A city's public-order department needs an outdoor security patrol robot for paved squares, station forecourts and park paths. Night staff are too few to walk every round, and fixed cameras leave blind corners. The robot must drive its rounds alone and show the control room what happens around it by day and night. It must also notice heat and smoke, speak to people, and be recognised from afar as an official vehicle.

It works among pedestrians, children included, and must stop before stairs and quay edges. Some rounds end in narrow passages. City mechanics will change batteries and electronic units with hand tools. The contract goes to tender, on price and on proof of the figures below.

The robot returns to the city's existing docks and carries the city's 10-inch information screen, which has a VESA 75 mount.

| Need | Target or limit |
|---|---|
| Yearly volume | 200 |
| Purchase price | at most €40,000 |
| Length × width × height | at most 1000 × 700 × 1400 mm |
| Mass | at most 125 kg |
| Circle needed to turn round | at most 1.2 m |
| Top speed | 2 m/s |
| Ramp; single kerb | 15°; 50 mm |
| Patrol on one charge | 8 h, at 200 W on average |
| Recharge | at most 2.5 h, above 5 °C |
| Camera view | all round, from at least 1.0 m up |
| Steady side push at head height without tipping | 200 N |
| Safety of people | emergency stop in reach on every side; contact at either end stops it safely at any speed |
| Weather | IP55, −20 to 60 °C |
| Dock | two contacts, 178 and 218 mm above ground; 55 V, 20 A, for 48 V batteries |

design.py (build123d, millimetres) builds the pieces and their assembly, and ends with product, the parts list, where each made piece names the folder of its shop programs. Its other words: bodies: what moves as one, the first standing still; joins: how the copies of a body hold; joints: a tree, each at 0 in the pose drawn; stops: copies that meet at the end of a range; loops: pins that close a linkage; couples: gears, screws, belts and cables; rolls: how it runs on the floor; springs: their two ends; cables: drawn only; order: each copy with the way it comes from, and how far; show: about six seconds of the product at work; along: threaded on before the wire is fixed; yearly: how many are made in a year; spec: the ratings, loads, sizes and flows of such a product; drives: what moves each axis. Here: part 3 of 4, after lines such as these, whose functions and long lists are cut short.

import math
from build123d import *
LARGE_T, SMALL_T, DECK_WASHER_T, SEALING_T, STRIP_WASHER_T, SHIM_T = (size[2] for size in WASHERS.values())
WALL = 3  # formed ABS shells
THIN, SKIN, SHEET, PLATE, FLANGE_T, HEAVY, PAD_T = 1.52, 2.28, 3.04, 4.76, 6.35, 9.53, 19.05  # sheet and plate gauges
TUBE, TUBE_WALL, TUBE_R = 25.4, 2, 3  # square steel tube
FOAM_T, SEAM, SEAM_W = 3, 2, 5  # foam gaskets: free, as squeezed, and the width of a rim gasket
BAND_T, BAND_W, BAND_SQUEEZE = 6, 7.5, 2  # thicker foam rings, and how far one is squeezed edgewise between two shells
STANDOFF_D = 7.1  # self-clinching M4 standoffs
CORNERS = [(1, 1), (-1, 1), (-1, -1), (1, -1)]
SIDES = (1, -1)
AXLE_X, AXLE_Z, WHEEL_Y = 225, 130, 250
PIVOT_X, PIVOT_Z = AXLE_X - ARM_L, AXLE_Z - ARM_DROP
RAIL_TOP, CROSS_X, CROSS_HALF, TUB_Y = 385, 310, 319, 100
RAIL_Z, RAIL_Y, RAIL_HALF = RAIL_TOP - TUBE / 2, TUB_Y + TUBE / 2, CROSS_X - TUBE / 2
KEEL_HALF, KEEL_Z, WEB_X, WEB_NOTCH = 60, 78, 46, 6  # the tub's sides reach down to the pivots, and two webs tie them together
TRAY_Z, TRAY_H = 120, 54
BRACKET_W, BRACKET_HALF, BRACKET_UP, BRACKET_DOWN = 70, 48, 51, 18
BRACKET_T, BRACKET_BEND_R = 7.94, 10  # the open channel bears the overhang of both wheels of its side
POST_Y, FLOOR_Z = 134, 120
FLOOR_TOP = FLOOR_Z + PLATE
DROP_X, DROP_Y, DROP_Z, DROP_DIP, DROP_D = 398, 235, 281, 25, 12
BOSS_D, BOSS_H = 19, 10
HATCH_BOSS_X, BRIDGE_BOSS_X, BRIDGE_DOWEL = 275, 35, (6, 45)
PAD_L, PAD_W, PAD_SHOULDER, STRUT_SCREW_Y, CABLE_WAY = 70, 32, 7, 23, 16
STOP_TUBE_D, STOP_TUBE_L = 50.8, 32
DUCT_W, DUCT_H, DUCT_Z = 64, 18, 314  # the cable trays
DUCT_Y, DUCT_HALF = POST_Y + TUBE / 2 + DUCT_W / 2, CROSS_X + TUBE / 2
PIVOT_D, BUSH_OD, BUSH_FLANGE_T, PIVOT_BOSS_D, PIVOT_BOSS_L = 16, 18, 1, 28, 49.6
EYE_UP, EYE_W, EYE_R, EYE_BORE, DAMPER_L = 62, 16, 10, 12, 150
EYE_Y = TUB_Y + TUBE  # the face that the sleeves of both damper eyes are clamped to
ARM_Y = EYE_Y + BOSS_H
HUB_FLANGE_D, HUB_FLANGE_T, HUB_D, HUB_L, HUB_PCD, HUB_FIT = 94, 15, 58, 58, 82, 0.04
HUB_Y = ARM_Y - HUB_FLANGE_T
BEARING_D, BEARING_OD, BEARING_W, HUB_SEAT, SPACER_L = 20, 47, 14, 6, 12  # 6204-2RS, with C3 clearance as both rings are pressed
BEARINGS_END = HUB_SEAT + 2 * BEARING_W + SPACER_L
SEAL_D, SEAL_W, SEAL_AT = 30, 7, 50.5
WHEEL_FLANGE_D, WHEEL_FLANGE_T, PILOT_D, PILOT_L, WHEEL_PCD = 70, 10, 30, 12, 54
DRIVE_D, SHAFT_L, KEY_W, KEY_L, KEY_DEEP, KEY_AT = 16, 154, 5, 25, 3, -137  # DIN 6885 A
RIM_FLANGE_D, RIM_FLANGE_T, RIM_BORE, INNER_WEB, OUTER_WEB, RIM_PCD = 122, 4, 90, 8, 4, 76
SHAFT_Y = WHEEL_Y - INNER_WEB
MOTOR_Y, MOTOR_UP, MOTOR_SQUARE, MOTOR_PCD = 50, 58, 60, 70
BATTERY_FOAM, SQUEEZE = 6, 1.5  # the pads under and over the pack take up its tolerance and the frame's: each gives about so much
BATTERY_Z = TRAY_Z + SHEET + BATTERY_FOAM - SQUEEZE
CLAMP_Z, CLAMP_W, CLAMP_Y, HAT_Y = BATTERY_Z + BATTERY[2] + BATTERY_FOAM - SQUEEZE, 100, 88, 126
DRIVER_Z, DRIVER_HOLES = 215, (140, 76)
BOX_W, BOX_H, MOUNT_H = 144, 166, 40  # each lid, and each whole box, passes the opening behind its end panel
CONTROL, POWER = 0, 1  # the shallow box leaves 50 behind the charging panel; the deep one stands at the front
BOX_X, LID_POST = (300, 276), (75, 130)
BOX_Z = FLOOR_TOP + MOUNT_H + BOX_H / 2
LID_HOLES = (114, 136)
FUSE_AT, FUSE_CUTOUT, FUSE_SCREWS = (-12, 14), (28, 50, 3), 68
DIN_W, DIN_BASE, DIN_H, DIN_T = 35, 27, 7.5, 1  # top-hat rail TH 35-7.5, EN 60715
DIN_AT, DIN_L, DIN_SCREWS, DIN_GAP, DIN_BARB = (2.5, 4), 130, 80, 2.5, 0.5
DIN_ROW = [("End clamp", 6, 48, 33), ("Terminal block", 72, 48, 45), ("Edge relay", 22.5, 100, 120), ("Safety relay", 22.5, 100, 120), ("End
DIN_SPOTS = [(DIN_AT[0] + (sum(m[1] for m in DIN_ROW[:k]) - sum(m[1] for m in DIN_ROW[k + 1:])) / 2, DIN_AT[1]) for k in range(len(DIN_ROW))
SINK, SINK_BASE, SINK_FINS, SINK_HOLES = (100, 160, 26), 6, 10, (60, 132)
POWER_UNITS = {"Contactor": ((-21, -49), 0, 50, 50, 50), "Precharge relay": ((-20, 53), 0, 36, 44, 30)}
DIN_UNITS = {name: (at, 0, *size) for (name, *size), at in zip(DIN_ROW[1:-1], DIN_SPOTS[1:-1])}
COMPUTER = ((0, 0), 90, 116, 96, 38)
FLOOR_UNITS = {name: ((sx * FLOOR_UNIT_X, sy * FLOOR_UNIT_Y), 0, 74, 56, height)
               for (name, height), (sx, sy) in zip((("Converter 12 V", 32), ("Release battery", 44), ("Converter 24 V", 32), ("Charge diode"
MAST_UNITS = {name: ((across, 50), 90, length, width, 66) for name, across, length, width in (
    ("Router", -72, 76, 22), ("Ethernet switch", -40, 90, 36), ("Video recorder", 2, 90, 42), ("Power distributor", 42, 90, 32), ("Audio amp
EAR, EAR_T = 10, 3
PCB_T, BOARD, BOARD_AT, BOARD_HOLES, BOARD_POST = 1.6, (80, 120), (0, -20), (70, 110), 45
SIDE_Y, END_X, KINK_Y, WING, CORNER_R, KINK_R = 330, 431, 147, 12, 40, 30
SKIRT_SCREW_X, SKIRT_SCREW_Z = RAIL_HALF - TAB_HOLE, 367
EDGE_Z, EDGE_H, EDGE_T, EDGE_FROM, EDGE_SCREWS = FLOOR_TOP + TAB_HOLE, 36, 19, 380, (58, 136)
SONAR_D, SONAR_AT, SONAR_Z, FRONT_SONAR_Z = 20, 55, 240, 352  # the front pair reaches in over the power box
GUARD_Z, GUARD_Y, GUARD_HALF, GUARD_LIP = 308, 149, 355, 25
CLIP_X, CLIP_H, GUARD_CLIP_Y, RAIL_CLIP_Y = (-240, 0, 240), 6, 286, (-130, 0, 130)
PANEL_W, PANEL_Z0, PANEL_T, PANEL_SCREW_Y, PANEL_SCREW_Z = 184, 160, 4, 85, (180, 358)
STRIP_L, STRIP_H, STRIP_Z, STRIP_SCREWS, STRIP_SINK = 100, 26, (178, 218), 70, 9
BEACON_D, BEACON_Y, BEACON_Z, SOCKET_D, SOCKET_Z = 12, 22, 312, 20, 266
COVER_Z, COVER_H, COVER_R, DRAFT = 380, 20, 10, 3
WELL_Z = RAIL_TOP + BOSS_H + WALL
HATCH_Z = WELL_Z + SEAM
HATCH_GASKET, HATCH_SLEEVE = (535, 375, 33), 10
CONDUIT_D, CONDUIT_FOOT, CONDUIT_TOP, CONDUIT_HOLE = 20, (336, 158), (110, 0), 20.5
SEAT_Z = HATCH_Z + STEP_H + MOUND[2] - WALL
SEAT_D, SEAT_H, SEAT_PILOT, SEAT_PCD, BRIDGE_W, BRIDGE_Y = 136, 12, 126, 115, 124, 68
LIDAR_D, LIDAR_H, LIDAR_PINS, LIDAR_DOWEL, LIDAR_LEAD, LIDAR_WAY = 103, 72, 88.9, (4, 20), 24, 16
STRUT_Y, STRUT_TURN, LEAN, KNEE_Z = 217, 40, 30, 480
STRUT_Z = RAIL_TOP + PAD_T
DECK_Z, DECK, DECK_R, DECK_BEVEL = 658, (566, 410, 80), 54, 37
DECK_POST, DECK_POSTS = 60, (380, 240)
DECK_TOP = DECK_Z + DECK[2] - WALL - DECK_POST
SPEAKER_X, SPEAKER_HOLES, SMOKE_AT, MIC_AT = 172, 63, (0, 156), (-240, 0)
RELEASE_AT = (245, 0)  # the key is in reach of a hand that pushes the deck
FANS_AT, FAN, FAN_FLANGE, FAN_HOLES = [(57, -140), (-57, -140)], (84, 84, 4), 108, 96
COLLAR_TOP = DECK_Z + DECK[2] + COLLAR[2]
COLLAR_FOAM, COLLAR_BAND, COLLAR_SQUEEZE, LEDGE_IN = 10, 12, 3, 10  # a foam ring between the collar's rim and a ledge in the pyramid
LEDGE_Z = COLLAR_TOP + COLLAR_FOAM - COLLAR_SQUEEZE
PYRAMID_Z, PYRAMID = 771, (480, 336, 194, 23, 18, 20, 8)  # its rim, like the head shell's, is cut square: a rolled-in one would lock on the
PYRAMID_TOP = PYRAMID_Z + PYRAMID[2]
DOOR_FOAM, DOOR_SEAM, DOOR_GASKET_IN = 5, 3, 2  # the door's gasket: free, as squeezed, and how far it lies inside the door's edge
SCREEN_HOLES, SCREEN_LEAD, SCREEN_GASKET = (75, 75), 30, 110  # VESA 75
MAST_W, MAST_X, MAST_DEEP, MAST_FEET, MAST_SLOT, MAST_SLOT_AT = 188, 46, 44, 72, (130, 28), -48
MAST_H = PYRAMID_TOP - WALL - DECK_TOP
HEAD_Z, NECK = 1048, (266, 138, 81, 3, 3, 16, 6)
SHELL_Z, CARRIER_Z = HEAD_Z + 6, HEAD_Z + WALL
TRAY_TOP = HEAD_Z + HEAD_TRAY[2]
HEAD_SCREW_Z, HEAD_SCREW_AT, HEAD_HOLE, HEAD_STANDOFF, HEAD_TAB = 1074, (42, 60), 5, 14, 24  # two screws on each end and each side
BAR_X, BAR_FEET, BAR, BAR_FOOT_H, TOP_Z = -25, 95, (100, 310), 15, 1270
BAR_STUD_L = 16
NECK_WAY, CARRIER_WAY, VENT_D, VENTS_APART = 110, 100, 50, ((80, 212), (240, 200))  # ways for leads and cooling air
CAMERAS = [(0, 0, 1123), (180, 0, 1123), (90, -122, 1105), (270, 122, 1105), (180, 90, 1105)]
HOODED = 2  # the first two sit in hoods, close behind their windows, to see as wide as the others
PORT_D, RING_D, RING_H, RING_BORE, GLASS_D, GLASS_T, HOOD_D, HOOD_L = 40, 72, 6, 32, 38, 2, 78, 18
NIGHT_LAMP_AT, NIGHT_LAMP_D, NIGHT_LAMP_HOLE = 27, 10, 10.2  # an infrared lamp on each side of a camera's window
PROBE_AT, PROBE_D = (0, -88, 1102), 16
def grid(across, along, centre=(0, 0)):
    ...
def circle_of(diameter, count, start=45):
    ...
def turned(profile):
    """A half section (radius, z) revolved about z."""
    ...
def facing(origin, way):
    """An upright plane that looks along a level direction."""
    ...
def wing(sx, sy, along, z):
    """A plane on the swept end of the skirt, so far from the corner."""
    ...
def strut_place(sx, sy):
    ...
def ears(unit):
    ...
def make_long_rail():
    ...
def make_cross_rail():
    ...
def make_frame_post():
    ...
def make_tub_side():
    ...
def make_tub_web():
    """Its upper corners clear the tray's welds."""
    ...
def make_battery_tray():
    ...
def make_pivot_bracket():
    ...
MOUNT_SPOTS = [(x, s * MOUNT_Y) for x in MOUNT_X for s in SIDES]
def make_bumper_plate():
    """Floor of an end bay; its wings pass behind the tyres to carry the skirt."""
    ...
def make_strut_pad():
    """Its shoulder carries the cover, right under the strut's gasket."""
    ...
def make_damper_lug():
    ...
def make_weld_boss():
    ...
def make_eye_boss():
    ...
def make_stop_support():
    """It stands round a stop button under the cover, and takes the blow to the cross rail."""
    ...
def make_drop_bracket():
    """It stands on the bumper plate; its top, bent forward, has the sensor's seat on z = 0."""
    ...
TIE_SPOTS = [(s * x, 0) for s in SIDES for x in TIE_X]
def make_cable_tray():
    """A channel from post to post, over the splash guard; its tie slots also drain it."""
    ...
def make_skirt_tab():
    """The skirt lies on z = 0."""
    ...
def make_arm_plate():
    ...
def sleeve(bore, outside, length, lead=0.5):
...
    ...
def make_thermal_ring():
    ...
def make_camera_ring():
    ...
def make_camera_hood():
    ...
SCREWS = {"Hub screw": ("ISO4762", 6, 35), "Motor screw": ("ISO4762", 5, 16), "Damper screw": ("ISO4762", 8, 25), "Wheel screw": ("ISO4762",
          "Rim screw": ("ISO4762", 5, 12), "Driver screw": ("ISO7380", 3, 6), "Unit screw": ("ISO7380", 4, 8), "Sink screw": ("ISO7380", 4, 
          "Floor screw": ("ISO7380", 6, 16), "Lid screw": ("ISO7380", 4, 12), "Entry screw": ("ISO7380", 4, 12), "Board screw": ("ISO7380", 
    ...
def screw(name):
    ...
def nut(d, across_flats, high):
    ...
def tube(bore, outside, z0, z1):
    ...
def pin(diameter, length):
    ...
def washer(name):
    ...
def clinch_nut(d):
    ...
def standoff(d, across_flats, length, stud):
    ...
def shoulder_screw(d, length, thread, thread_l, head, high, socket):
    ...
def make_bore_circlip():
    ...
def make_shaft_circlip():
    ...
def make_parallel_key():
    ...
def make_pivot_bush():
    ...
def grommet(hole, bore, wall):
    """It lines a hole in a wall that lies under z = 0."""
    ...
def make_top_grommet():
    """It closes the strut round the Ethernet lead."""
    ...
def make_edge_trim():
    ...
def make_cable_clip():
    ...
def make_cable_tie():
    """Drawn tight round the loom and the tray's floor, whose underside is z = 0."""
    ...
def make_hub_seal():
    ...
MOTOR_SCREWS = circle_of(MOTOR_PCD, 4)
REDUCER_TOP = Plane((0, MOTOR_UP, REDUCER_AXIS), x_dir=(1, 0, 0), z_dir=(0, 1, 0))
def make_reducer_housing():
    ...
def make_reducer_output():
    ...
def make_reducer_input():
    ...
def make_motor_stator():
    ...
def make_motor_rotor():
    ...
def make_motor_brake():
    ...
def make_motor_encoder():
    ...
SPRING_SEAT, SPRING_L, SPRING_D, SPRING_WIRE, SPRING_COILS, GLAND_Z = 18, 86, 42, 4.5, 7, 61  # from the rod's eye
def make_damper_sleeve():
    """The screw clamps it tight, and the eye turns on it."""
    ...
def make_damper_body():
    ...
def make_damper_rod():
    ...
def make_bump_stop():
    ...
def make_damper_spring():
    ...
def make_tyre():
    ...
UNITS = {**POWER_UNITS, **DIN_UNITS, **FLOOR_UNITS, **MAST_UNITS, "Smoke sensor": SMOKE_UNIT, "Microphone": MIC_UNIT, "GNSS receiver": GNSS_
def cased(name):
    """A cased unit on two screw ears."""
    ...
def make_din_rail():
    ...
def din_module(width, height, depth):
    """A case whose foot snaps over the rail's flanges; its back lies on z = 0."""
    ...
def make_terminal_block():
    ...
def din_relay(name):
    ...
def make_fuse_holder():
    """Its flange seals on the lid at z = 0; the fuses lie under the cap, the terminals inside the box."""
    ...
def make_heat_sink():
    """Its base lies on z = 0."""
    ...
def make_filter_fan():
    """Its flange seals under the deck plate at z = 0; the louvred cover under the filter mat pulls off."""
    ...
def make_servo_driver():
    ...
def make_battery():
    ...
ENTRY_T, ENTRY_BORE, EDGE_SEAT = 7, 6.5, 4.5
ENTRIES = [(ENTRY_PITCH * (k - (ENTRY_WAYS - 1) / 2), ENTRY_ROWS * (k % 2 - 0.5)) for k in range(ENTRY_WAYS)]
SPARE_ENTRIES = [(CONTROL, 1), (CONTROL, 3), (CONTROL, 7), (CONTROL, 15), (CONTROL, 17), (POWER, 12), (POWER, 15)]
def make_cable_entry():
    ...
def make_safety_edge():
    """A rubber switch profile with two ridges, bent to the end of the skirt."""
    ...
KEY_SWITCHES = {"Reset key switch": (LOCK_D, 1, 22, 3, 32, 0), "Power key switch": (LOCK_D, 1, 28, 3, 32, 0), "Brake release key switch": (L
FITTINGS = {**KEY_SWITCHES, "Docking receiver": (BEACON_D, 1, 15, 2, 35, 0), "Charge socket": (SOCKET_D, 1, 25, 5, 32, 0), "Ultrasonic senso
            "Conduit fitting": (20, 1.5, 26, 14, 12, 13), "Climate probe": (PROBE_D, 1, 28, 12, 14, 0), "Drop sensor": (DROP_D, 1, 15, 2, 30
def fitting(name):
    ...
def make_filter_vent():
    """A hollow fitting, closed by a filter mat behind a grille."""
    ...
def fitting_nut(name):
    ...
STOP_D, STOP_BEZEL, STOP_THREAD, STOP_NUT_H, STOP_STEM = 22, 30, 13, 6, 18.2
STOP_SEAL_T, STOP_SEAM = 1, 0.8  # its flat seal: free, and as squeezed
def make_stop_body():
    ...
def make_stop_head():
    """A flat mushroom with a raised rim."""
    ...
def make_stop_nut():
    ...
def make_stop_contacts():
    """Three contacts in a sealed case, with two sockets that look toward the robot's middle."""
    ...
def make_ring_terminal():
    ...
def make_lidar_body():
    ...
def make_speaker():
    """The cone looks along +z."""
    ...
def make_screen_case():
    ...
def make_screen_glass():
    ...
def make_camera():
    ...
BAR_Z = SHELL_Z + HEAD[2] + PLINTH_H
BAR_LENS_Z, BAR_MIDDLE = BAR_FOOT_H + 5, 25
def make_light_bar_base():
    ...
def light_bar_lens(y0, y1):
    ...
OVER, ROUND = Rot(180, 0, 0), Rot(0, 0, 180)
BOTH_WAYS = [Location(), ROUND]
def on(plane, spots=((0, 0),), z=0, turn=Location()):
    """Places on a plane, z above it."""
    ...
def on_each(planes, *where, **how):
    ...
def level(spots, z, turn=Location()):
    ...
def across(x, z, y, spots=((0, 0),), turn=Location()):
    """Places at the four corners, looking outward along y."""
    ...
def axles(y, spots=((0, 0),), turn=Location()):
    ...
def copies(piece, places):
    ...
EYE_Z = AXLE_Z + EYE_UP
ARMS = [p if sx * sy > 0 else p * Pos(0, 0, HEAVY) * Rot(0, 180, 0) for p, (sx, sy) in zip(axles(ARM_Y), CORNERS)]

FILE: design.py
BOSS_Y = TUB_Y + (BRACKET_W - PIVOT_BOSS_L) / 2
BEARINGS = [p * Pos(0, 0, z) for p in axles(HUB_Y + HUB_SEAT) for z in (0, BEARING_W + SPACER_L)]
MOTORS = [Pos(sx * AXLE_X, sy * MOTOR_Y, AXLE_Z + MOTOR_UP) * Rot(0, 0, 90 - 90 * sx) for sx, sy in CORNERS]
DAMPERS = [Pos(sx * AXLE_X, sy * (EYE_Y - EYE_W / 2), EYE_Z + DAMPER_L) * OVER for sx, sy in CORNERS]
TUB_SIDES = [facing((0, s * TUB_Y, DRIVER_Z), (0, s)) for s in SIDES]
BOXES = [facing((s * x, 0, BOX_Z), (s, 0)) for s, x in zip(SIDES, BOX_X)]
ROOFS = [box.location * roof.location for box, roof in zip(BOXES, BOX_ROOF)]
LIDS = [box.offset(SHEET + post) for box, post in zip(BOXES, LID_POST)]
BOARD_Z = SHEET + BOARD_POST
LOWER_TABS = [wing(sx, sy, along, EDGE_Z) for sx in SIDES for sy in SIDES for along in EDGE_SCREWS]
UPPER_TABS = [facing((sx * SKIRT_SCREW_X, sy * SIDE_Y, SKIRT_SCREW_Z), (0, sy)).location * Rot(0, 0, -90 * sx * sy) for sx, sy in CORNERS]
LAMP_SEATS = [seat for corner in CORNERS for seat in lamp_seats(*corner)]
PANELS = [facing((s * END_X, 0, 0), (s, 0)) for s in SIDES]
STRIP_BACKS = on(PANELS[0], STRIP_SPOTS, -STRIP_WASHER_T, OVER * ROUND)
TERMINALS = STRIP_BACKS[1::2]
COVER_TOP = COVER_Z + COVER_H
STOPS = [Pos(x, y, COVER_TOP + STOP_SEAM) * BOTH_WAYS[y < 0] for x, y in STOP_SPOTS]
DROPS = [facing((sx * DROP_X, sy * DROP_Y, DROP_Z), (sx, 0)).location * Rot(DROP_DIP, 0, 0) for sx, sy in CORNERS]
DUCTS = [way * Pos(0, DUCT_Y, DUCT_Z) for way in BOTH_WAYS]
STRUTS = [strut_place(*corner) for corner in CORNERS]
LEGS = [p * Pos(0, 0, KNEE_Z) * Rot(0, -LEAN, 0) for p in STRUTS]
STRUT_SCREWS = [(0, s * STRUT_SCREW_Y) for s in SIDES]
MAST_Z = DECK_TOP + MAST_H / 2
MAST_FACES = [facing((s * MAST_X, 0, MAST_Z), (s, 0)) for s in SIDES]
FLOOR_FACE, DECK_FACE, CARRIER_FACE = (Plane.XY.offset(z) for z in (FLOOR_TOP, DECK_TOP, CARRIER_Z + SHEET))
POWER_BACK, DIN_FACE = BOXES[POWER].offset(SHEET), BOXES[POWER].offset(SHEET + DIN_GAP)
UNIT_FACES = {**dict.fromkeys(POWER_UNITS, POWER_BACK), **dict.fromkeys(DIN_UNITS, DIN_FACE), **dict.fromkeys(FLOOR_UNITS, FLOOR_FACE), **dict.fromkeys(MAST_UNITS, MAST_FACES[0].offset(SHEET)),
              "Navigation computer": BOXES[CONTROL].offset(SHEET), "Smoke sensor": DECK_FACE, "Microphone": DECK_FACE, "GNSS receiver": CARRIER_FACE}
FUSES = LIDS[POWER].location * Pos(*FUSE_AT, SHEET)
CHASSIS_BOARD = BOXES[CONTROL].location * Pos(*BOARD_AT, BOARD_Z) * Rot(0, 0, 90)
BOX_SIDES = [[box.location * Plane((s * (BOX_W / 2 - SHEET), 0, 0), x_dir=(0, s, 0), z_dir=(s, 0, 0)).location for s in SIDES] for box in BOXES]
HEAD_SEATS = [Pos(0, 0, SHELL_Z) * head_port(*place).location for place in HEAD_SCREWS]
BUSHES = [*across(PIVOT_X, PIVOT_Z, BOSS_Y + PIVOT_BOSS_L), *across(PIVOT_X, PIVOT_Z, BOSS_Y, turn=OVER)]
DOOR, SCREEN_AT = (Pos(0, 0, PYRAMID_Z) * plane.location for plane in (DOOR_PLANE, SCREEN_PLANE))
PORTS = [Pos(0, 0, SHELL_Z) * head_port(*camera).location for camera in CAMERAS]
CAMERA_SEATS = [*on_each(PORTS[:HOODED], z=-WALL), *[Pos(0, 0, CARRIER_Z) * camera_tab(*camera).offset(-SHEET).location for camera in CAMERAS[HOODED:]]]
RINGS = [port * Pos(0, 0, HOOD_L if k < HOODED else 0) for k, port in enumerate(PORTS)]
LIGHT_BAR = Pos(BAR_X, 0, BAR_Z)
EYES = [p for z in (EYE_Z, EYE_Z + DAMPER_L) for p in across(AXLE_X, z, EYE_Y, turn=OVER)]
MOUNTS = on_each(BOTH_WAYS, MOUNT_SPOTS, FLOOR_TOP)
STRUT_HEADS = [p * STRUT_HEAD for p in STRUTS]
CLIPS = [*[facing((x, s * (SIDE_Y - SKIN), SONAR_Z), (0, -s)) for s in SIDES for x in CLIP_X], *level([(x, s * GUARD_CLIP_Y) for s in SIDES for x in CLIP_X], GUARD_Z),
         *[facing((CROSS_X + TUBE / 2, y, RAIL_Z), (1, 0)) for y in RAIL_CLIP_Y]]
ON_SHEET = [*POWER_UNITS, *MAST_UNITS, "GNSS receiver"]  # units whose screws go into clinch nuts
SCREWED = [name for name in UNITS if name not in (*DIN_UNITS, "Navigation computer")]  # the computer has longer screws, which go into its heat sink
# Where each fitting sits, and how thick the wall is there
FITTED = {**{name: [(Pos(*at, COVER_TOP), WALL)] for name, at in zip(KEY_SWITCHES, LOCK_SPOTS)},
          "Ultrasonic sensor": [*[(wing(sx, sy, SONAR_AT, SONAR_Z).location, SKIN) for sx, sy in CORNERS], *[(p, PANEL_T) for p in on(PANELS[1], FRONT_SONARS, PANEL_T)]],
          "Docking receiver": [(p, PANEL_T) for p in on(PANELS[0], [(s * BEACON_Y, BEACON_Z) for s in SIDES], PANEL_T)],
          "Charge socket": [(p, PANEL_T) for p in on(PANELS[0], [(0, SOCKET_Z)], PANEL_T)],
          "Conduit fitting": [(Pos(*CONDUIT_FOOT, COVER_TOP), WALL), (Pos(*CONDUIT_TOP, DECK_TOP - PLATE) * OVER, PLATE)],
          "Drop sensor": [(p, PLATE) for p in DROPS],
          "Brake release key switch": [(Pos(*RELEASE_AT, DECK_TOP - PLATE) * OVER, PLATE)],
          "Filter vent": [(p, WALL + SHEET) for p in level(VENTS, HEAD_Z, OVER)],
          "Climate probe": [(Pos(0, 0, SHELL_Z) * head_port(*PROBE_AT).location, WALL)]}


def unit_place(name):
    return UNIT_FACES[name].location * Pos(*UNITS[name][0], 0) * Rot(0, 0, UNITS[name][1])


def fitted(name):
    return copies(fitting(name), [place for place, _ in FITTED[name]])


def fitted_nuts(name):
    return copies(fitting_nut(name), [place * Pos(0, 0, -wall) * OVER for place, wall in FITTED[name]])


def screws(name, places):
    return copies(screw(name), places)


if __name__ == "__main__":
    assembly = Compound(children=[
        *copies(make_long_rail(), level([(0, s * RAIL_Y) for s in SIDES], RAIL_Z, Rot(0, 90, 0))),  # Long rail
        *copies(make_cross_rail(), level([(s * CROSS_X, 0) for s in SIDES], RAIL_Z, Rot(90, 0, 0))),  # Cross rail
        *copies(make_frame_post(), level(grid(2 * CROSS_X, 2 * POST_Y), FLOOR_TOP)),  # Frame post
        *copies(make_tub_side(), on_each(TUB_SIDES, [(0, AXLE_Z - DRIVER_Z)], -SHEET)),  # Tub side
        Pos(0, 0, TRAY_Z) * make_battery_tray(),  # Battery tray-1
        *copies(make_tub_web(), on_each([facing((s * WEB_X, 0, TRAY_Z), (s, 0)) for s in SIDES])),  # Tub web
        *copies(make_pivot_bracket(), [way * Pos(0, TUB_Y, PIVOT_Z) for way in BOTH_WAYS]),  # Pivot bracket

        *copies(make_bumper_plate(), on_each(BOTH_WAYS, z=FLOOR_Z)),  # Bumper plate
        *copies(make_strut_pad(), on_each(STRUTS, z=RAIL_TOP)),  # Strut pad
        *copies(make_damper_lug(), across(AXLE_X, EYE_Z + DAMPER_L, EYE_Y)),  # Damper lug
        *copies(make_weld_boss(), level([*HATCH_SCREWS, *grid(2 * BRIDGE_BOSS_X, 2 * RAIL_Y)], RAIL_TOP)),  # Weld boss
        *copies(make_stop_support(), level(STOP_SPOTS, COVER_TOP - WALL - STOP_TUBE_L)),  # Stop support
        *copies(make_drop_bracket(), DROPS),  # Drop bracket
        *copies(make_cable_tray(), DUCTS),  # Cable tray
        *copies(make_cable_tie(), on_each(DUCTS, TIE_SPOTS)),  # Cable tie
        *copies(make_skirt_tab(), on_each([*LOWER_TABS, *UPPER_TABS], z=-SKIN)),  # Skirt tab
        *copies(grommet(CABLE_WAY, 12, TUBE_WALL), [*on(STRUTS[WIRED], z=RAIL_TOP - TUBE, turn=OVER), *on(STRUTS[WIRED], z=RAIL_TOP)]),  # Cable grommet
        *copies(make_arm_plate(), ARMS),  # Arm plate
        *copies(make_eye_boss(), across(AXLE_X, EYE_Z, ARM_Y, turn=OVER)),  # Eye boss
        *copies(make_pivot_boss(), across(PIVOT_X, PIVOT_Z, BOSS_Y)),  # Pivot boss
        *copies(make_pivot_bush(), BUSHES),  # Pivot bush
        *copies(washer("Pivot shim"), on_each(BUSHES, z=BRACKET_W / 2 - BRACKET_T - SHIM_T - PIVOT_BOSS_L / 2)),  # Pivot shim
        *copies(shoulder_screw(PIVOT_D, BRACKET_W, 12, 18, 24, 10, 8), across(PIVOT_X, PIVOT_Z, TUB_Y)),  # Pivot screw
        *copies(nut(12, 18, 14.4), across(PIVOT_X, PIVOT_Z, TUB_Y - SHEET, turn=OVER)),  # Pivot nut
        *copies(make_hub_housing(), axles(HUB_Y)),  # Hub housing
        *copies(turned(sleeve(28.7, BEARING_OD, BEARING_W)), BEARINGS),  # Bearing outer ring
        *copies(turned(sleeve(BEARING_D, 28.6, BEARING_W)), BEARINGS),  # Bearing inner ring
        *copies(make_bearing_spacer(), axles(HUB_Y + HUB_SEAT + BEARING_W)),  # Bearing spacer
        *copies(make_bore_circlip(), axles(HUB_Y + BEARINGS_END + 0.05)),  # Bore circlip
        *copies(make_hub_seal(), axles(HUB_Y + SEAL_AT + SEAL_W, turn=OVER)),  # Hub seal
        *copies(make_wheel_shaft(), axles(SHAFT_Y)),  # Wheel shaft
        *copies(make_shaft_circlip(), axles(HUB_Y + HUB_SEAT - 1.25)),  # Shaft circlip
        *copies(make_parallel_key(), axles(SHAFT_Y + KEY_AT, [(0, DRIVE_D / 2 - KEY_DEEP)], Rot(-90, 0, 90))),  # Parallel key
        *copies(make_reducer_housing(), axles(HUB_Y)),  # Reducer housing
        *copies(make_reducer_output(), axles(HUB_Y)),  # Reducer output
        *copies(make_reducer_input(), MOTORS),  # Reducer input
        *screws("Hub screw", axles(ARM_Y + HEAVY, circle_of(HUB_PCD, 4))),  # Hub screw
        *copies(make_motor_stator(), MOTORS),  # Motor stator
        *copies(make_motor_rotor(), MOTORS),  # Motor rotor
        *copies(make_motor_brake(), MOTORS),  # Motor brake
        *copies(make_motor_encoder(), MOTORS),  # Motor encoder
        *screws("Motor screw", on_each(MOTORS, MOTOR_SCREWS, 7)),  # Motor screw
        *copies(make_damper_body(), DAMPERS),  # Damper body
        *copies(make_damper_rod(), DAMPERS),  # Damper rod
        *copies(make_bump_stop(), DAMPERS),  # Bump stop
        *copies(make_damper_spring(), on_each(DAMPERS, z=SPRING_SEAT)),  # Damper spring
        *copies(make_damper_sleeve(), EYES),  # Damper sleeve
        *screws("Damper screw", on_each(EYES, z=EYE_W)),  # Damper screw
        *copies(make_tyre(), axles(WHEEL_Y)),  # Tyre
        *copies(make_inner_rim(), axles(WHEEL_Y, turn=OVER)),  # Inner rim
        *copies(make_outer_rim(), axles(WHEEL_Y)),  # Outer rim
        *screws("Rim screw", axles(WHEEL_Y + OUTER_WEB, RIM_SCREWS)),  # Rim screw
        *screws("Wheel screw", axles(WHEEL_Y + OUTER_WEB, circle_of(WHEEL_PCD, 4))),  # Wheel screw
        *copies(make_battery_pad(), [*level([(s * 62, 0) for s in SIDES], TRAY_Z + SHEET), Pos(0, 0, CLAMP_Z - BATTERY_FOAM)]),  # Battery pad
        Pos(0, 0, BATTERY_Z) * make_battery(),  # Battery-1
        *copies(pin(*BRIDGE_DOWEL), level(BRIDGE_DOWELS, RAIL_TOP - TUBE - 0.5)),  # Bridge dowel
        Pos(0, 0, RAIL_TOP + BOSS_H) * make_battery_clamp(),  # Battery clamp-1
        Pos(0, 0, RAIL_TOP + BOSS_H + SHEET) * make_lidar_bridge(),  # Lidar bridge-1
        *copies(clinch_nut(5), level(circle_of(SEAT_PCD, 4), SEAT_Z - SHEET, OVER)),  # Bridge nut
        *screws("Bridge screw", level(grid(2 * BRIDGE_BOSS_X, 2 * RAIL_Y), RAIL_TOP + BOSS_H + 2 * SHEET)),  # Bridge screw
        *copies(make_servo_driver(), on_each(TUB_SIDES)),  # Servo driver
        *screws("Driver screw", on_each(TUB_SIDES, grid(*DRIVER_HOLES), EAR_T)),  # Driver screw
        *copies(standoff(6, 10, MOUNT_H, 10), on_each(MOUNTS, z=MOUNT_H, turn=OVER)),  # Box standoff
        *screws("Floor screw", on_each(MOUNTS, z=-PLATE, turn=OVER)),  # Floor screw
        *copies(clinch_nut(6), on_each(MOUNTS, z=MOUNT_H + SHEET)),  # Mount nut
        BOXES[POWER].location * make_power_box(),  # Power box-1
        BOXES[CONTROL].location * make_control_box(),  # Control box-1
        *copies(make_power_box_side(), BOX_SIDES[POWER]),  # Power box side
        *copies(make_control_box_side(), BOX_SIDES[CONTROL]),  # Control box side
        BOXES[CONTROL].location * make_heat_sink(),  # Heat sink-1
        *screws("Sink screw", on(BOXES[CONTROL], grid(*SINK_HOLES), SHEET)),  # Sink screw
        *copies(clinch_nut(4), [*on_each(BOXES, grid(*LID_HOLES), 0, OVER), *on_each(ROOFS, ENTRY_SPOTS, -SHEET, OVER), *on(LIDS[POWER], FUSE_SPOTS, 0, OVER),
                                *on(BOXES[POWER], DIN_HOLES, 0, OVER)]),  # Box nut
        *copies(standoff(4, 7, LID_POST[POWER], 6), on(BOXES[POWER], grid(*LID_HOLES), SHEET)),  # Power box standoff
        *copies(standoff(4, 7, LID_POST[CONTROL], 6), on(BOXES[CONTROL], grid(*LID_HOLES), SHEET)),  # Control box standoff
        *copies(make_lid_gasket(), on_each(LIDS, z=-FOAM_T)),  # Lid gasket
        LIDS[POWER].location * make_power_box_lid(),  # Power box lid-1
        LIDS[CONTROL].location * make_box_lid(),  # Box lid-1
        *copies(washer("Sealing washer"), on_each(LIDS, grid(*LID_HOLES), SHEET)),  # Sealing washer
        *screws("Lid screw", on_each(LIDS, grid(*LID_HOLES), SHEET + SEALING_T)),  # Lid screw
        *copies(make_cable_entry(), ROOFS),  # Cable entry
        *copies(pin(ENTRY_BORE, ENTRY_T), [ROOFS[box] * Pos(*ENTRIES[way]) for box, way in SPARE_ENTRIES]),  # Entry plug
        *screws("Entry screw", on_each(ROOFS, ENTRY_SPOTS, ENTRY_T)),  # Entry screw
        unit_place("Contactor") * cased("Contactor"),  # Contactor-1
        unit_place("Precharge relay") * cased("Precharge relay"),  # Precharge relay-1
        FUSES * make_fuse_holder(),  # Fuse holder-1
        *screws("Fuse screw", on(LIDS[POWER], FUSE_SPOTS, SHEET + EAR_T)),  # Fuse screw
        POWER_BACK.location * Pos(*DIN_AT) * make_din_rail(),  # DIN rail-1
        *screws("Rail screw", on(POWER_BACK, DIN_HOLES, DIN_T)),  # Rail screw
        *copies(din_module(*DIN_ROW[0][1:]), on(DIN_FACE, [DIN_SPOTS[0], DIN_SPOTS[-1]])),  # End clamp
        unit_place("Terminal block") * make_terminal_block(),  # Terminal block-1
        unit_place("Safety relay") * din_relay("Safety relay"),  # Safety relay-1
        unit_place("Edge relay") * din_relay("Edge relay"),  # Edge relay-1
        unit_place("Release battery") * cased("Release battery"),  # Release battery-1
        unit_place("Charge diode") * cased("Charge diode"),  # Charge diode-1
        unit_place("Converter 24 V") * cased("Converter 24 V"),  # Converter 24 V-1
        unit_place("Converter 12 V") * cased("Converter 12 V"),  # Converter 12 V-1
        unit_place("Navigation computer") * cased("Navigation computer"),  # Navigation computer-1
        *screws("Computer screw", on(BOXES[CONTROL], ears(COMPUTER), SHEET + EAR_T)),  # Computer screw
        unit_place("Power distributor") * cased("Power distributor"),  # Power distributor-1
        unit_place("Video recorder") * cased("Video recorder"),  # Video recorder-1
        unit_place("Router") * cased("Router"),  # Router-1
        unit_place("Ethernet switch") * cased("Ethernet switch"),  # Ethernet switch-1
        unit_place("Audio amplifier") * cased("Audio amplifier"),  # Audio amplifier-1
        unit_place("Smoke sensor") * cased("Smoke sensor"),  # Smoke sensor-1
        unit_place("Microphone") * cased("Microphone"),  # Microphone-1
        unit_place("GNSS receiver") * cased("GNSS receiver"),  # GNSS receiver-1
        *copies(clinch_nut(4), [p for name in ON_SHEET for p in on(UNIT_FACES[name], ears(UNITS[name]), -SHEET, OVER)]),  # Unit nut
        *screws("Unit screw", [p for name in SCREWED for p in on(UNIT_FACES[name], ears(UNITS[name]), EAR_T)]),  # Unit screw
        *copies(standoff(3, 5.5, BOARD_POST, 6), on(BOXES[CONTROL], BOARD_SPOTS, SHEET)),  # Board standoff
        CHASSIS_BOARD * make_chassis_board(),  # Chassis board-1
        *screws("Board screw", on(BOXES[CONTROL], BOARD_SPOTS, BOARD_Z + PCB_T)),  # Board screw
        *copies(make_skirt(), BOTH_WAYS),  # Skirt
        *copies(make_splash_guard(), on_each(BOTH_WAYS, z=GUARD_Z)),  # Splash guard
        *copies(make_cable_clip(), on_each(CLIPS)),  # Cable clip
        *screws("Skirt screw", UPPER_TABS),  # Skirt screw
        *copies(clinch_nut(4), on_each(PANELS, PANEL_SCREWS, -SKIN, OVER)),  # Panel nut
        *copies(make_corner_lens_a(), BOTH_WAYS),  # Corner lens A
        *copies(make_corner_lens_b(), BOTH_WAYS),  # Corner lens B
        *copies(make_lamp_board(), on_each(LAMP_SEATS, z=-PCB_T)),  # Lamp board
        *fitted("Ultrasonic sensor"),  # Ultrasonic sensor
        *fitted_nuts("Ultrasonic sensor"),  # Ultrasonic sensor nut
        PANELS[0].location * make_charging_panel(),  # Charging panel-1
        PANELS[1].location * make_front_panel(),  # Front panel-1
        *copies(washer("Small washer"), [*on_each(PANELS, PANEL_SCREWS, PANEL_T), *on(SCREEN_AT, grid(*SCREEN_HOLES), -WALL, OVER)]),  # Small washer
        *screws("Panel screw", on_each(PANELS, PANEL_SCREWS, PANEL_T + SMALL_T)),  # Panel screw
        *copies(make_charging_strip(), on(PANELS[0], [(0, z) for z in STRIP_Z], PANEL_T)),  # Charging strip
        *screws("Strip screw", on(PANELS[0], STRIP_SPOTS, PANEL_T + PLATE)),  # Strip screw
        *copies(tube(4.3, 8, 0, PANEL_T), on(PANELS[0], STRIP_SPOTS)),  # Strip sleeve
        *copies(washer("Strip washer"), on(PANELS[0], STRIP_SPOTS, 0, OVER)),  # Strip washer
        *copies(make_ring_terminal(), TERMINALS),  # Ring terminal
        *copies(nut(4, 7, 5), [place * Pos(0, 0, 0.8 * (k % 2)) for k, place in enumerate(STRIP_BACKS)]),  # Strip nut
        *fitted("Docking receiver"),  # Docking receiver
        *fitted_nuts("Docking receiver"),  # Docking receiver nut
        *fitted("Charge socket"),  # Charge socket
        *fitted_nuts("Charge socket"),  # Charge socket nut
        *copies(make_safety_edge(), on_each(BOTH_WAYS, z=EDGE_Z)),  # Safety edge
        *screws("Edge screw", on_each(LOWER_TABS, z=EDGE_SEAT)),  # Edge screw
        Pos(0, 0, COVER_Z) * make_top_cover(),  # Top cover-1
        *copies(tube(STOP_D, STOP_BEZEL, 0, STOP_SEAL_T), level(STOP_SPOTS, COVER_TOP)),  # Emergency stop button seal
        *copies(make_stop_body(), STOPS),  # Emergency stop button body
        *copies(make_stop_head(), STOPS),  # Emergency stop button head
        *copies(make_stop_nut(), level(STOP_SPOTS, COVER_TOP - WALL)),  # Emergency stop button nut
        *copies(make_stop_contacts(), STOPS),  # Emergency stop button contacts
        *fitted("Power key switch"),  # Power key switch
        *fitted_nuts("Power key switch"),  # Power key switch nut
        *fitted("Reset key switch"),  # Reset key switch
        *fitted_nuts("Reset key switch"),  # Reset key switch nut
        *fitted("Brake release key switch"),  # Brake release key switch
        *fitted_nuts("Brake release key switch"),  # Brake release key switch nut
        *fitted("Drop sensor"),  # Drop sensor
        *fitted_nuts("Drop sensor"),  # Drop sensor nut
        *fitted("Conduit fitting"),  # Conduit fitting
        *fitted_nuts("Conduit fitting"),  # Conduit fitting nut
        Pos(0, 0, WELL_Z) * make_hatch_gasket(),  # Hatch gasket-1
        Pos(0, 0, HATCH_Z) * make_hatch(),  # Hatch-1
        *copies(tube(6.4, HATCH_SLEEVE, 0, 2 * WALL + SEAM), level(HATCH_SCREWS, WELL_Z - WALL)),  # Hatch spacer
        Pos(0, 0, SEAT_Z + WALL) * make_seat_gasket(),  # Seat gasket-1
        *copies(washer("Large washer"), [*level(HATCH_SCREWS, HATCH_Z + WALL), *level(grid(*DECK_POSTS), DECK_Z + DECK[2] + WALL), *level(BAR_STUDS, BAR_Z - WALL, OVER),
                                         *level(PYRAMID_SCREWS, PYRAMID_TOP + WALL)]),  # Large washer
        *screws("Hatch screw", level(HATCH_SCREWS, HATCH_Z + WALL + LARGE_T)),  # Hatch screw
        Pos(0, 0, SEAT_Z) * make_lidar_seat(),  # Lidar seat-1
        *copies(pin(*LIDAR_DOWEL), level(LIDAR_DOWELS, SEAT_Z - SHEET)),  # Lidar dowel
        Pos(0, 0, SEAT_Z + SEAT_H) * make_lidar_body(),  # Lidar body-1
        Pos(0, 0, SEAT_Z + SEAT_H) * tube(LIDAR_D - 10, LIDAR_D - 2, 18, 56),  # Lidar window-1
        *screws("Lidar screw", level([(0, 0)], SEAT_Z, OVER)),  # Lidar screw
        *screws("Seat screw", level(circle_of(SEAT_PCD, 4), SEAT_Z + SEAT_H)),  # Seat screw
        *copies(make_strut_gasket(), on_each(STRUTS, z=COVER_TOP)),  # Strut gasket
        *copies(make_strut_foot_flange(), on_each(STRUTS, z=STRUT_Z)),  # Strut foot flange
        *copies(make_strut_foot(), on_each(STRUTS, z=STRUT_Z + FLANGE_T)),  # Strut foot
        *copies(make_strut_leg(), LEGS),  # Strut leg
        *copies(make_strut_top_flange(), STRUT_HEADS),  # Strut top flange
        STRUTS[WIRED] * Pos(0, 0, STRUT_Z) * OVER * grommet(CABLE_WAY, 13, FLANGE_T),  # Foot grommet-1
        STRUT_HEADS[WIRED] * Pos(0, 0, HEAVY) * make_top_grommet(),  # Top grommet-1
        *screws("Strut screw", on_each(STRUTS, STRUT_SCREWS, STRUT_Z + FLANGE_T)),  # Strut screw
        *copies(make_strut_loop(), LEGS),  # Strut loop
        *screws("Loop screw", [leg * plane.location for leg in LEGS for plane in loop_screw_planes(LOOP_SEAT)]),  # Loop screw
        Pos(0, 0, DECK_TOP - PLATE) * make_deck_plate(),  # Deck plate-1
        *copies(clinch_nut(6), level([*MAST_SCREWS, *grid(*DECK_POSTS)], DECK_TOP - PLATE, OVER)),  # Deck nut
        *copies(washer("Deck washer"), on_each(STRUT_HEADS, STRUT_SCREWS, HEAVY + PLATE)),  # Deck washer
        *screws("Deck screw", on_each(STRUT_HEADS, STRUT_SCREWS, HEAVY + PLATE + DECK_WASHER_T)),  # Deck screw
        *copies(make_speaker(), level([(s * SPEAKER_X, 0) for s in SIDES], DECK_TOP, OVER)),  # Loudspeaker
        *screws("Speaker screw", level([p for s in SIDES for p in grid(SPEAKER_HOLES, SPEAKER_HOLES, (s * SPEAKER_X, 0))], DECK_TOP + 2)),  # Speaker screw
        *copies(standoff(6, 10, DECK_POST, 10), level(grid(*DECK_POSTS), DECK_TOP)),  # Deck standoff
        *copies(make_filter_fan(), level(FANS_AT, DECK_TOP - PLATE)),  # Filter fan
        *screws("Fan screw", level(FAN_SCREWS, DECK_TOP - PLATE - EAR_T, OVER)),  # Fan screw
        Pos(0, 0, DECK_TOP) * make_deck_gasket(),  # Deck gasket-1
        *copies(make_mast_side(), on_each(MAST_FACES)),  # Mast side
        *copies(clinch_nut(6), level([*PILLARS, *PYRAMID_SCREWS], DECK_TOP + MAST_H - SHEET, OVER)),  # Mast nut
        *copies(make_edge_trim(), on_each(MAST_FACES, [(0, MAST_SLOT_AT)], SHEET)),  # Edge trim
        *screws("Mast screw", level(MAST_SCREWS, DECK_TOP + SHEET)),  # Mast screw
        Pos(0, 0, DECK_Z) * make_deck_cover(),  # Deck cover-1
        Pos(0, 0, COLLAR_TOP) * OVER * make_collar(),  # Collar-1
        Pos(0, 0, LEDGE_Z - COLLAR_FOAM) * make_collar_gasket(),  # Collar gasket-1
        *screws("Collar screw", level(grid(*DECK_POSTS), DECK_Z + DECK[2] + WALL + LARGE_T)),  # Collar screw
        Pos(0, 0, PYRAMID_Z) * make_pyramid(),  # Pyramid-1
        Pos(0, 0, PYRAMID_Z) * make_pyramid_ledge(),  # Pyramid ledge-1
        *screws("Pyramid screw", level(PYRAMID_SCREWS, PYRAMID_TOP + WALL + LARGE_T)),  # Pyramid screw
        DOOR * Pos(0, 0, -WALL - PLATE) * make_door_frame(),  # Door frame-1
        DOOR * make_door_gasket(),  # Door gasket-1
        *copies(tube(4.3, 8, 0, DOOR_SEAM), on(DOOR, DOOR_SCREWS)),  # Door spacer
        DOOR * Pos(0, 0, DOOR_SEAM) * make_service_door(),  # Service door-1
        *screws("Door screw", on(DOOR, DOOR_SCREWS, DOOR_SEAM + SHEET)),  # Door screw
        SCREEN_AT * make_screen_gasket(),  # Screen gasket-1
        SCREEN_AT * Pos(0, 0, SEAM) * make_screen_case(),  # Screen case-1
        SCREEN_AT * Pos(0, 0, SEAM) * make_screen_glass(),  # Screen glass-1
        *screws("Screen screw", on(SCREEN_AT, grid(*SCREEN_HOLES), -WALL - SMALL_T, OVER)),  # Screen screw
        Pos(0, 0, PYRAMID_TOP + NECK[2]) * OVER * make_neck(),  # Neck-1
        Pos(0, 0, HEAD_Z - FOAM_T) * make_neck_gasket(),  # Neck gasket-1
        *copies(make_neck_pillar(), level(PILLARS, PYRAMID_TOP - WALL)),  # Neck pillar
        Pos(0, 0, TRAY_TOP) * OVER * make_head_tray(),  # Head tray-1
        *copies(make_filter_vent(), [place for place, _ in FITTED["Filter vent"]]),  # Filter vent
        *fitted_nuts("Filter vent"),  # Filter vent nut
        Pos(0, 0, CARRIER_Z) * make_camera_carrier(),  # Camera carrier-1
        *screws("Carrier screw", on(CARRIER_FACE, PILLARS)),  # Carrier screw
        CARRIER_FACE.location * grommet(CARRIER_WAY, CARRIER_WAY - 6, SHEET),  # Carrier grommet-1
        *copies(make_camera(), CAMERA_SEATS[:4]),  # Camera
        *copies(make_camera(), CAMERA_SEATS[4:]),  # Thermal camera
        *screws("Hood screw", on_each(CAMERA_SEATS[:HOODED], CAMERA_SCREWS, -EAR_T, OVER)),  # Hood screw
        *screws("Camera screw", on_each(CAMERA_SEATS[HOODED:], CAMERA_SCREWS, -EAR_T, OVER)),  # Camera screw
        Pos(0, 0, TRAY_TOP - BAND_T - 3) * make_head_gasket(),  # Head gasket-1
        Pos(0, 0, SHELL_Z) * make_head_shell(),  # Head shell-1
        *copies(tube(4, STANDOFF_D, 0, HEAD_STANDOFF), on_each(HEAD_SEATS, z=-WALL - HEAD_STANDOFF)),  # Head standoff
        *screws("Head screw", HEAD_SEATS),  # Head screw
        *copies(make_camera_hood(), PORTS[:HOODED]),  # Camera hood
        *copies(make_camera_ring(), RINGS[:4]),  # Camera ring
        *copies(make_thermal_ring(), RINGS[4:]),  # Thermal ring
        *copies(pin(NIGHT_LAMP_D, RING_H), on_each(RINGS[:4], NIGHT_LAMPS)),  # Infrared lamp
        *copies(tube(0, GLASS_D, 0, GLASS_T), on_each(RINGS[:4], z=RING_H - GLASS_T - 1)),  # Camera window
        *copies(tube(0, GLASS_D, 0, GLASS_T), on_each(RINGS[4:], z=RING_H - GLASS_T - 1)),  # Thermal window
        *fitted("Climate probe"),  # Climate probe
        *fitted_nuts("Climate probe"),  # Climate probe nut
        LIGHT_BAR * make_light_bar_base(),  # Light bar base-1
        *copies(nut(6, 10, 7), level(BAR_STUDS, BAR_Z - WALL - LARGE_T, OVER)),  # Light bar nut
        LIGHT_BAR * light_bar_lens(-BAR[1], -BAR_MIDDLE),  # Light bar red lens-1
        LIGHT_BAR * light_bar_lens(-BAR_MIDDLE, BAR_MIDDLE),  # Light bar clear lens-1
        LIGHT_BAR * light_bar_lens(BAR_MIDDLE, BAR[1]),  # Light bar blue lens-1
    ])


# ---------------------------------------------------------------- product


def some(name, first, count=1):
    """Names of copies, counted from 0."""
    return [f"{name}-{first + k + 1}" for k in range(count)]


def one(name, k=0):
    return f"{name}-{k + 1}"


def made(material, finish, *names):
    return {name: {"folder": name.lower().replace(" ", "_"), "material": material, "finish": finish} for name in names}


def bought(what, material, finish, grams, *threads, **more):
    return {"bought": what, "material": material, "finish": finish, "grams": grams, **({"threads": list(threads)} if threads else {}), **more}

PITCH = {3: 0.5, 4: 0.7, 5: 0.8, 6: 1, 8: 1.25, 12: 1.75}


def thread(male, d, z0, z1, at=(0, 0), pitch=None, plane=Plane.XY):
    return {"male": male, "d": d, "pitch": pitch or PITCH[d], "from": tuple(plane.from_local_coords((*at, z0))), "to": tuple(plane.from_local_coords((*at, z1)))}


def bought_standoff(d, length, stud, grams):
    return bought(f"male-female hexagon standoff M{d} x {length} + {stud}, brass", "brass", "nickel", grams, thread(True, d, 0, -stud), thread(False, d, length, length - min(3 * d, 12, length - 3)))


def bought_fitting(name, what, material, finish, grams):
    d, pitch, _, _, length, _ = FITTINGS[name]
    return {name: bought(what, material, finish, grams, thread(True, d, 0, -length, pitch=pitch)), f"{name} nut": bought(what, material, finish, 4, thread(False, d, 0, 4, pitch=pitch))}


REDUCER = "right-angle planetary reducer, 60 frame, 25:1, 40 N m, 64 N m for a short time, hollow keyed output 16, keyed input 14"
MOTOR = "brushless servo motor 48 V 250 W, 60 flange, 3000 rpm, at most 4000, 0.8 N m, peak 2.4 N m, with 24 V holding brake 1.3 N m and 1024-line optical encoder, IP65"
DAMPER = "coil-over damper, 165 between eyes with 8 mm steel sleeves, stroke 48, spring 12.8 N/mm, free length 102"
PACK = ("self-heating lithium iron phosphate battery 48 V 40 Ah, sealed and insulated, with two folding handles, protection board (BMS), thermistor, enable input, CAN, "
        "and a switched and fused charge port, which in frost first feeds its warming film through a 40 C thermostat and a thermal fuse")
TYRE = "pneumatic tyre 3.00-4 with inner tube, 260 x 85, 150 kg"
STOP = "emergency stop button 22 mm, 40 mm head, twist release, 3 NC in a sealed case, with flat seal and anti-turn lug, for panels of 1 to 6 mm, IP65"
LIDAR = "3D lidar scanner, 16 lines, 360 x 30 degrees, 24 V 9 W, Ethernet, IP67"
MONITOR = "touch monitor 10.1 inch, 12 V 8 W, IP65"
LIGHT = "LED warning light bar, red and blue, 12 V 12 W, 310 long"
BLACK, STEEL = "#141414 paint", "mild steel S235"
SEEN_SCREWS = ("Skirt screw", "Edge screw", "Panel screw", "Hatch screw", "Strut screw", "Loop screw", "Door screw", "Head screw")
# Machine screws are locked, and sealed, in their threads; liquid thread lock would crack ABS, so a nylon patch is taken beside it.
# Standoffs go in with a thread lock that is safe on plastics
LOCKS = {**dict.fromkeys(("Unit screw", "Panel screw", "Hatch screw", "Collar screw", "Pyramid screw", "Screen screw", "Door screw", "Hood screw", "Carrier screw", "Head screw", "Fan screw"),
                        " nylon patch lock"),
         "Strip screw": "", "Loop screw": ""}
PIECES = {
    **made(STEEL, BLACK, "Long rail", "Cross rail", "Frame post", "Tub side", "Tub web", "Battery tray", "Pivot bracket", "Bumper plate", "Strut pad", "Damper lug", "Weld boss", "Skirt tab",
           "Stop support", "Drop bracket", "Cable tray", "Arm plate", "Eye boss", "Pivot boss", "Strut foot flange", "Strut foot", "Strut top flange"),
    **made(STEEL, "#26282b paint", "Strut leg"),
    **made("steel C45", "zinc steel", "Wheel shaft"),
    **made(STEEL, "steel", "Bearing spacer"),
    **made("aluminium 6061-T6", "aluminium", "Hub housing", "Lidar seat", "Neck pillar"),
    **made("aluminium 6061-T6", "black anodised aluminium", "Inner rim", "Outer rim", "Camera hood"),
    **made("aluminium 6061-T6", "#e8e8e4 paint", "Camera ring", "Thermal ring"),
    **made("aluminium 5052-H32", "aluminium", "Battery clamp", "Lidar bridge", "Mast side", "Door frame", "Camera carrier", "Splash guard"),
    **made("aluminium 5052-H32", BLACK, "Skirt", "Deck plate", "Power box", "Control box", "Power box side", "Control box side", "Box lid", "Power box lid"),
    **made("aluminium 5052-H32", "#4a4034 paint", "Service door"),
    **made("foam", "black foam", "Battery pad", "Lid gasket", "Door gasket", "Screen gasket", "Neck gasket", "Head gasket", "Hatch gasket", "Seat gasket", "Deck gasket", "Collar gasket",
           "Strut gasket"),
    **made("ABS", BLACK, "Top cover", "Hatch", "Collar", "Neck", "Charging panel", "Front panel"),
    **made("ABS", "#1e1f1d paint", "Deck cover"),
    **made("ABS", "#332d24 paint", "Pyramid"),
    **made("ABS", "black plastic", "Pyramid ledge"),
    **made("ABS", "#28251f paint", "Head tray", "Head shell"),
    **made("PC", "#e6e6ff plastic", "Corner lens A", "Corner lens B"),
    **made("ASA", "#109ad6 plastic", "Strut loop"),
    **made("copper", "nickel", "Charging strip"),
    **made("FR4", "green", "Chassis board"),
    **made("FR4", "white", "Lamp board"),
    **{name: {"bought": f"{kind} {'' if kind == 'TAPPING' else 'M'}{d}x{length}{LOCKS.get(name, ' thread lock')}", "finish": "black zinc flake" if name in SEEN_SCREWS else "zinc steel"}
       for name, (kind, d, length) in SCREWS.items()},
    "Pivot nut": {"bought": "ISO7040 M12"}, "Strip nut": {"bought": "ISO10511 M4"}, "Light bar nut": {"bought": "ISO7040 M6"},
    "Head standoff": {"bought": f"STANDOFF M4x{HEAD_STANDOFF}"},
    **{f"{name} nut": {"bought": f"CLINCH M{d}"} for name, d in (("Panel", 4), ("Box", 4), ("Unit", 4), ("Bridge", 5), ("Mount", 6), ("Deck", 6), ("Mast", 6))},
    "Small washer": {"bought": "ISO7089 M4", "finish": "black zinc flake"}, "Deck washer": {"bought": "ISO7089 M8"},
    **{f"{name} dowel": {"bought": f"ISO2338 {d}x{length}"} for name, (d, length) in (("Lidar", LIDAR_DOWEL), ("Bridge", BRIDGE_DOWEL))},
    **{f"Bearing {ring} ring": bought("deep groove ball bearing 6204-2RS C3, 20 x 47 x 14", "steel", "bright steel", grams) for ring, grams in (("outer", 78), ("inner", 32))},
    "Large washer": bought("large or penny washer ISO7093 M6, 18 x 1.6, zinc steel", "steel", "black zinc flake", 2.8),
    "Sealing washer": bought("sealing washer M4, 9 x 1, steel with a bonded EPDM lip", "steel", "zinc steel", 0.4),
    "Strip washer": bought("large washer ISO7093 M4, 12 x 1, brass", "brass", "nickel", 0.8),
    "Pivot shim": bought("shim washer DIN 988 16 x 22 x 1, steel", "steel", "bright steel", 1.4),
    "Hatch spacer": bought("round spacer M6 x 8, bore 6.4, outside 10, brass", "brass", "nickel", 3.1),
    "Strip sleeve": bought("round spacer M4 x 4, bore 4.3, outside 8, brass", "brass", "nickel", 1.2),
    "Door spacer": bought("round spacer M4 x 3, bore 4.3, outside 8, nylon", "PA6", "white plastic", 0.1),
    "Cable grommet": bought("rubber grommet for a 16 mm hole, 16 x 12, 2 mm panel", "rubber EPDM", "black rubber", 1.44),
    "Foot grommet": bought("rubber grommet for a 16 mm hole, 16 x 13, 6.4 mm panel", "rubber EPDM", "black rubber", 1.6),
    "Top grommet": bought("slit push-in rubber grommet for a 16 mm hole and a 5 mm cable", "rubber EPDM", "black rubber", 2.7),
    "Carrier grommet": bought("rubber grommet for a 100 mm hole, 100 x 94, 3 mm panel", "rubber EPDM", "black rubber", 10.8),
    "Edge trim": bought("rubber grommet strip for a 3 mm panel, cut to length", "rubber EPDM", "black rubber", 9),
    "Cable clip": bought("self-adhesive cable clip 20 x 20, for a 3 to 4 mm cable", "PA6", "black plastic", 1.5),
    "Cable tie": bought("cable tie 4.8 wide, weatherproof, cut off at its head", "PA6", "black plastic", 1, flexible=True),
    "Pivot bush": bought("flanged plain bush 16 x 18 x 12, flange 24, plastic", "filled pa6 with solid lubricant", "dark grey plastic", 1.2),
    "Pivot screw": bought("shoulder screw 16 x 70, M12, ISO 7379, 12.9", "alloy steel 12.9", "blackened steel", 156, thread(True, 12, -4, -18)),
    "Bore circlip": bought("bore circlip DIN 472 47 x 1.75, groove 49.5 x 1.85", "spring steel", "blackened spring steel", 6.5),
    "Shaft circlip": bought("shaft circlip DIN 471 20 x 1.2, groove 19 x 1.3", "spring steel", "blackened spring steel", 1.3),
    "Hub seal": bought("rotary shaft seal 30 x 47 x 7, type AS, nbr", "rubber NBR", "black rubber", 16),
    "Parallel key": bought("parallel key DIN6885 A 5 x 5 x 25, steel C45", "steel C45", "bright steel", 4.7),
    "Reducer housing": bought(REDUCER, "aluminium", "black anodised aluminium", 1350, *[thread(False, 6, 0, -12, at) for at in circle_of(HUB_PCD, 4)],
                              *[thread(False, 5, 0, -10, at, plane=REDUCER_TOP) for at in MOTOR_SCREWS]),
    "Reducer output": bought(REDUCER, "steel", "steel", 380), "Reducer input": bought(REDUCER, "steel", "steel", 110),
    "Motor stator": bought(MOTOR, "steel", "black paint", 750), "Motor rotor": bought(MOTOR, "steel", "steel", 400),
    "Motor brake": bought(MOTOR, "steel", "zinc steel", 380), "Motor encoder": bought(MOTOR, "PA6-GF30", "black plastic", 70),
    "Damper body": bought(DAMPER, "aluminium", "black anodised aluminium", 160), "Damper rod": bought(DAMPER, "steel", "chrome", 120),
    "Bump stop": bought(DAMPER, "TPU", "yellow plastic", 5), "Damper spring": bought(DAMPER, "spring steel", "red paint", 110),
    "Damper sleeve": bought(DAMPER, "steel", "zinc steel", 9),
    "Tyre": bought(TYRE, "rubber", "black rubber", 1080),
    "Battery": bought(PACK, "steel", "#2b3f66 paint", 17500),
    "Servo driver": bought("dual servo driver 48 V, 2 x 20 A peak, CAN, two-channel safe torque off, brake outputs that hold at half voltage, with a 24 V release input, IP65",
                           "aluminium", "black anodised aluminium", 650),
    "Box standoff": bought_standoff(6, MOUNT_H, 10, 29), "Control box standoff": bought_standoff(4, LID_POST[CONTROL], 6, 26),
    "Power box standoff": bought_standoff(4, LID_POST[POWER], 6, 45),
    "Board standoff": bought_standoff(3, BOARD_POST, 6, 10), "Deck standoff": bought_standoff(6, DECK_POST, 10, 44),
    "Cable entry": bought("split cable entry frame for 18 leads with their plugs on, slit sealing inserts and strain relief, IP65", "PA6", "grey plastic", 40),
    "Entry plug": bought("blanking plug 6.5 for a cable entry insert", "PA6", "grey plastic", 0.3),
    "Heat sink": bought("extruded heat sink 100 x 160 x 26, drilled and tapped to order", "aluminium", "black anodised aluminium", 430,
                        *[thread(False, 4, 0, -SINK_BASE, at) for at in (*ears(COMPUTER), *grid(*SINK_HOLES))]),
    "Contactor": bought("DC contactor 48 V 80 A with mirror contact, coil 24 V 2 W with suppressor diode", "PBT", "black plastic", 330),
    "Precharge relay": bought("precharge relay 48 V with a 22 ohm resistor and a 0.5 s timer for the contactor, coil 24 V", "PBT", "black plastic", 60),
    "Fuse holder": bought("sealed panel fuse holder with cap, one 40 A and one 10 A 58 V fuse, IP67", "PA6", "black plastic", 70),
    "DIN rail": bought("top-hat rail 35 x 7.5, EN 60715, cut to 130, with two holes", "steel", "zinc steel", 45),
    "End clamp": bought("screw end clamp for a 35 mm top-hat rail", "PA6", "grey plastic", 8),
    "Terminal block": bought("distribution terminal block 60 A for a 35 mm top-hat rail, with supply bars and signal terminals", "PA6", "grey plastic", 150),
    "Safety relay": bought("two-channel safety relay 24 V 2 W for stop buttons, manual reset, feedback loop, rail module 22.5 x 100 x 120, to 70 C", "PA6", "yellow plastic", 190),
    "Edge relay": bought("two-channel safety relay 24 V 1 W for two safety edges, automatic reset, feedback loop, a signal output for each edge, rail module 22.5 x 100 x 120, to 70 C",
                         "PA6", "yellow plastic", 190),
    "Converter 24 V": bought("DC-DC converter 48 V to 24 V, 6 A, potted, IP67", "aluminium", "aluminium", 290),
    "Converter 12 V": bought("DC-DC converter 48 V to 12 V, 10 A, potted, IP67", "aluminium", "aluminium", 290),
    "Release battery": bought("standby battery 24 V 1.5 Ah, with its own charger, protection board, thermistor and fuse, IP67", "ABS", "black plastic", 380),
    "Charge diode": bought("ideal diode module with two inputs, 60 V 30 A, potted, IP67", "aluminium", "aluminium", 180),
    "Navigation computer": bought("fanless navigation computer 24 V 20 W, cooled through its base, to 85 C there, with inertial unit", "aluminium", "dark grey paint", 950),
    "Power distributor": bought("power distributor 12 V 10 A, seven electronically fused outputs, one of them switched by a signal input", "ABS", "black plastic", 160),
    "Video recorder": bought("video processor and recorder with SSD and alarm output, 12 V 12 W, to 70 C", "aluminium", "dark grey paint", 600),
    "Router": bought("5G and Wi-Fi router with antennas, 12 V 6 W, to 75 C", "ABS", "black plastic", 300),
    "Ethernet switch": bought("Ethernet switch, 8 ports with power over Ethernet, 12 V 4 W, to 75 C", "steel", "dark grey paint", 380),
    "Audio amplifier": bought("audio amplifier 12 V, 2 x 10 W", "aluminium", "aluminium", 260),
    "Filter fan": bought("filter fan 12 V 4 W, 80 mm, 25 m3/h through its mat, IP55", "ABS", "black plastic", 190),
    **bought_fitting("Filter vent", "screw-in filter vent M50 with grille and mat, IP55", "PA6", "black plastic", 16),
    **bought_fitting("Drop sensor", "laser time-of-flight distance sensor M12, range 2 m in sunlight, 50 Hz, 5 V, RS-485, IP67", "stainless steel 304", "stainless steel", 18),
    **bought_fitting("Brake release key switch", "key switch 19 mm with two flats and a shutter, spring return, 5 A, IP65", "stainless steel 304", "stainless steel", 35),
    "Smoke sensor": bought("optical smoke sensor 12 V", "ABS", "white plastic", 60),
    "Microphone": bought("weatherproof microphone 12 V", "ABS", "black plastic", 20),
    "GNSS receiver": bought("satellite receiver with patch antenna 5 V", "ABS", "black plastic", 60),
    **bought_fitting("Ultrasonic sensor", "ultrasonic sensor M20, 5 V, RS-485, IP67", "PBT", "black plastic", 15),
    "Ring terminal": bought("ring terminal M4, 4 mm2", "copper", "tin", 2),
    "Safety edge": bought("safety edge switch profile 36 x 19 on an aluminium carrier, bent to order", "rubber EPDM", "black rubber", 580),
    "Emergency stop button body": bought(STOP, "pa6", "black plastic", 14, thread(True, STOP_D, -WALL, -STOP_THREAD, pitch=1.5)),
    "Emergency stop button seal": bought(STOP, "rubber EPDM", "black rubber", 0.4),
    "Emergency stop button head": bought(STOP, "pa6", "#b5301c plastic", 14),
    "Emergency stop button nut": bought(STOP, "pa6", "grey plastic", 4, thread(False, STOP_D, 0, -STOP_NUT_H, pitch=1.5)),
    "Emergency stop button contacts": bought(STOP, "pa6", "grey plastic", 45),
    **bought_fitting("Power key switch", "key switch 19 mm with two flats and a shutter, key free at on and off, 5 A, IP65", "stainless steel 304", "stainless steel", 40),
    **bought_fitting("Reset key switch", "key switch 19 mm with two flats and a shutter, spring return, 5 A, IP65", "stainless steel 304", "stainless steel", 35),
    **bought_fitting("Docking receiver", "infrared docking receiver M12, 5 V, open-collector output, IP67", "stainless steel 304", "stainless steel", 18),
    **bought_fitting("Charge socket", "panel socket M20 with cap for the hand charger, 25 A, IP67", "zinc", "dark grey paint", 40),
    **bought_fitting("Conduit fitting", "conduit gland M20 for 20 mm corrugated conduit", "PA6", "black plastic", 12),
    **bought_fitting("Climate probe", "temperature and humidity sensor M16 with sintered cap, 5 V", "stainless steel 304", "#e3cfc8 plastic", 25),
    "Lidar body": bought(LIDAR, "aluminium", "#2a2c30 paint", 790, thread(False, 6, 0, 10)), "Lidar window": bought(LIDAR, "PC", "#14305a plastic", 50),
    "Loudspeaker": bought("full-range loudspeaker 78 x 78 x 34, 8 ohm, 10 W, weatherproof", "zinc steel", "black paint", 180),
    "Screen case": bought(MONITOR, "aluminium", "#1b1b20 paint", 620, *[thread(False, 4, -SEAM, 6, at) for at in grid(*SCREEN_HOLES)]),
    "Screen glass": bought(MONITOR, "glass", "#2c2c38 plastic", 130),
    "Camera": bought("night-vision network camera 1080p, 110 degree lens, power over Ethernet, 3 W, two lamp outputs, to 70 C", "aluminium", "black paint", 140),
    "Infrared lamp": bought("potted infrared LED 10 x 6 with its lead, 850 nm, 0.3 W", "PC", "#2a2226 plastic", 0.8),
    "Thermal camera": bought("thermal network camera 256 x 192, power over Ethernet, 2 W, to 70 C", "aluminium", "black paint", 150),
    "Camera window": bought("glass window 38 x 2", "glass", "clear", 6), "Thermal window": bought("germanium window 38 x 2", "germanium glass", "#3a3a44 plastic", 12),
    "Light bar base": bought(LIGHT, "ABS", "black plastic", 520, *[thread(True, 6, 0, -BAR_STUD_L, (0, s * BAR_FEET)) for s in SIDES]),
    "Light bar red lens": bought(LIGHT, "PC", "#e0142d plastic", 190), "Light bar clear lens": bought(LIGHT, "PC", "#f2e6ea plastic", 70),
    "Light bar blue lens": bought(LIGHT, "PC", "#1240f0 plastic", 190),
}

WHEELS = ["rear right", "front right", "front left", "rear left"]
ABOVE, BELOW, Y = (0, 0, 1), (0, 0, -1), (0, 1, 0)
bodies, joins, joints, loops, couples, stops, springs, drives, order = {"chassis": []}, [], [], [], [], [], [], [], []


def put(names, way=None, travel=60):
    step = {"put": [names] if isinstance(names, str) else names}
    return {**step, "from": [round(v, 5) for v in way], "travel": travel} if way else step


def group(name, *steps):
    order.append({"group": name, "steps": list(steps)})
    return "@" + name


def out_of(place, sign=1):
    """The way that a place or plane looks."""
    return tuple((place if isinstance(place, Plane) else Plane(place)).z_dir * sign)


def join(how, *pairs):
    joins.extend([a, b, how] for a, b in pairs)
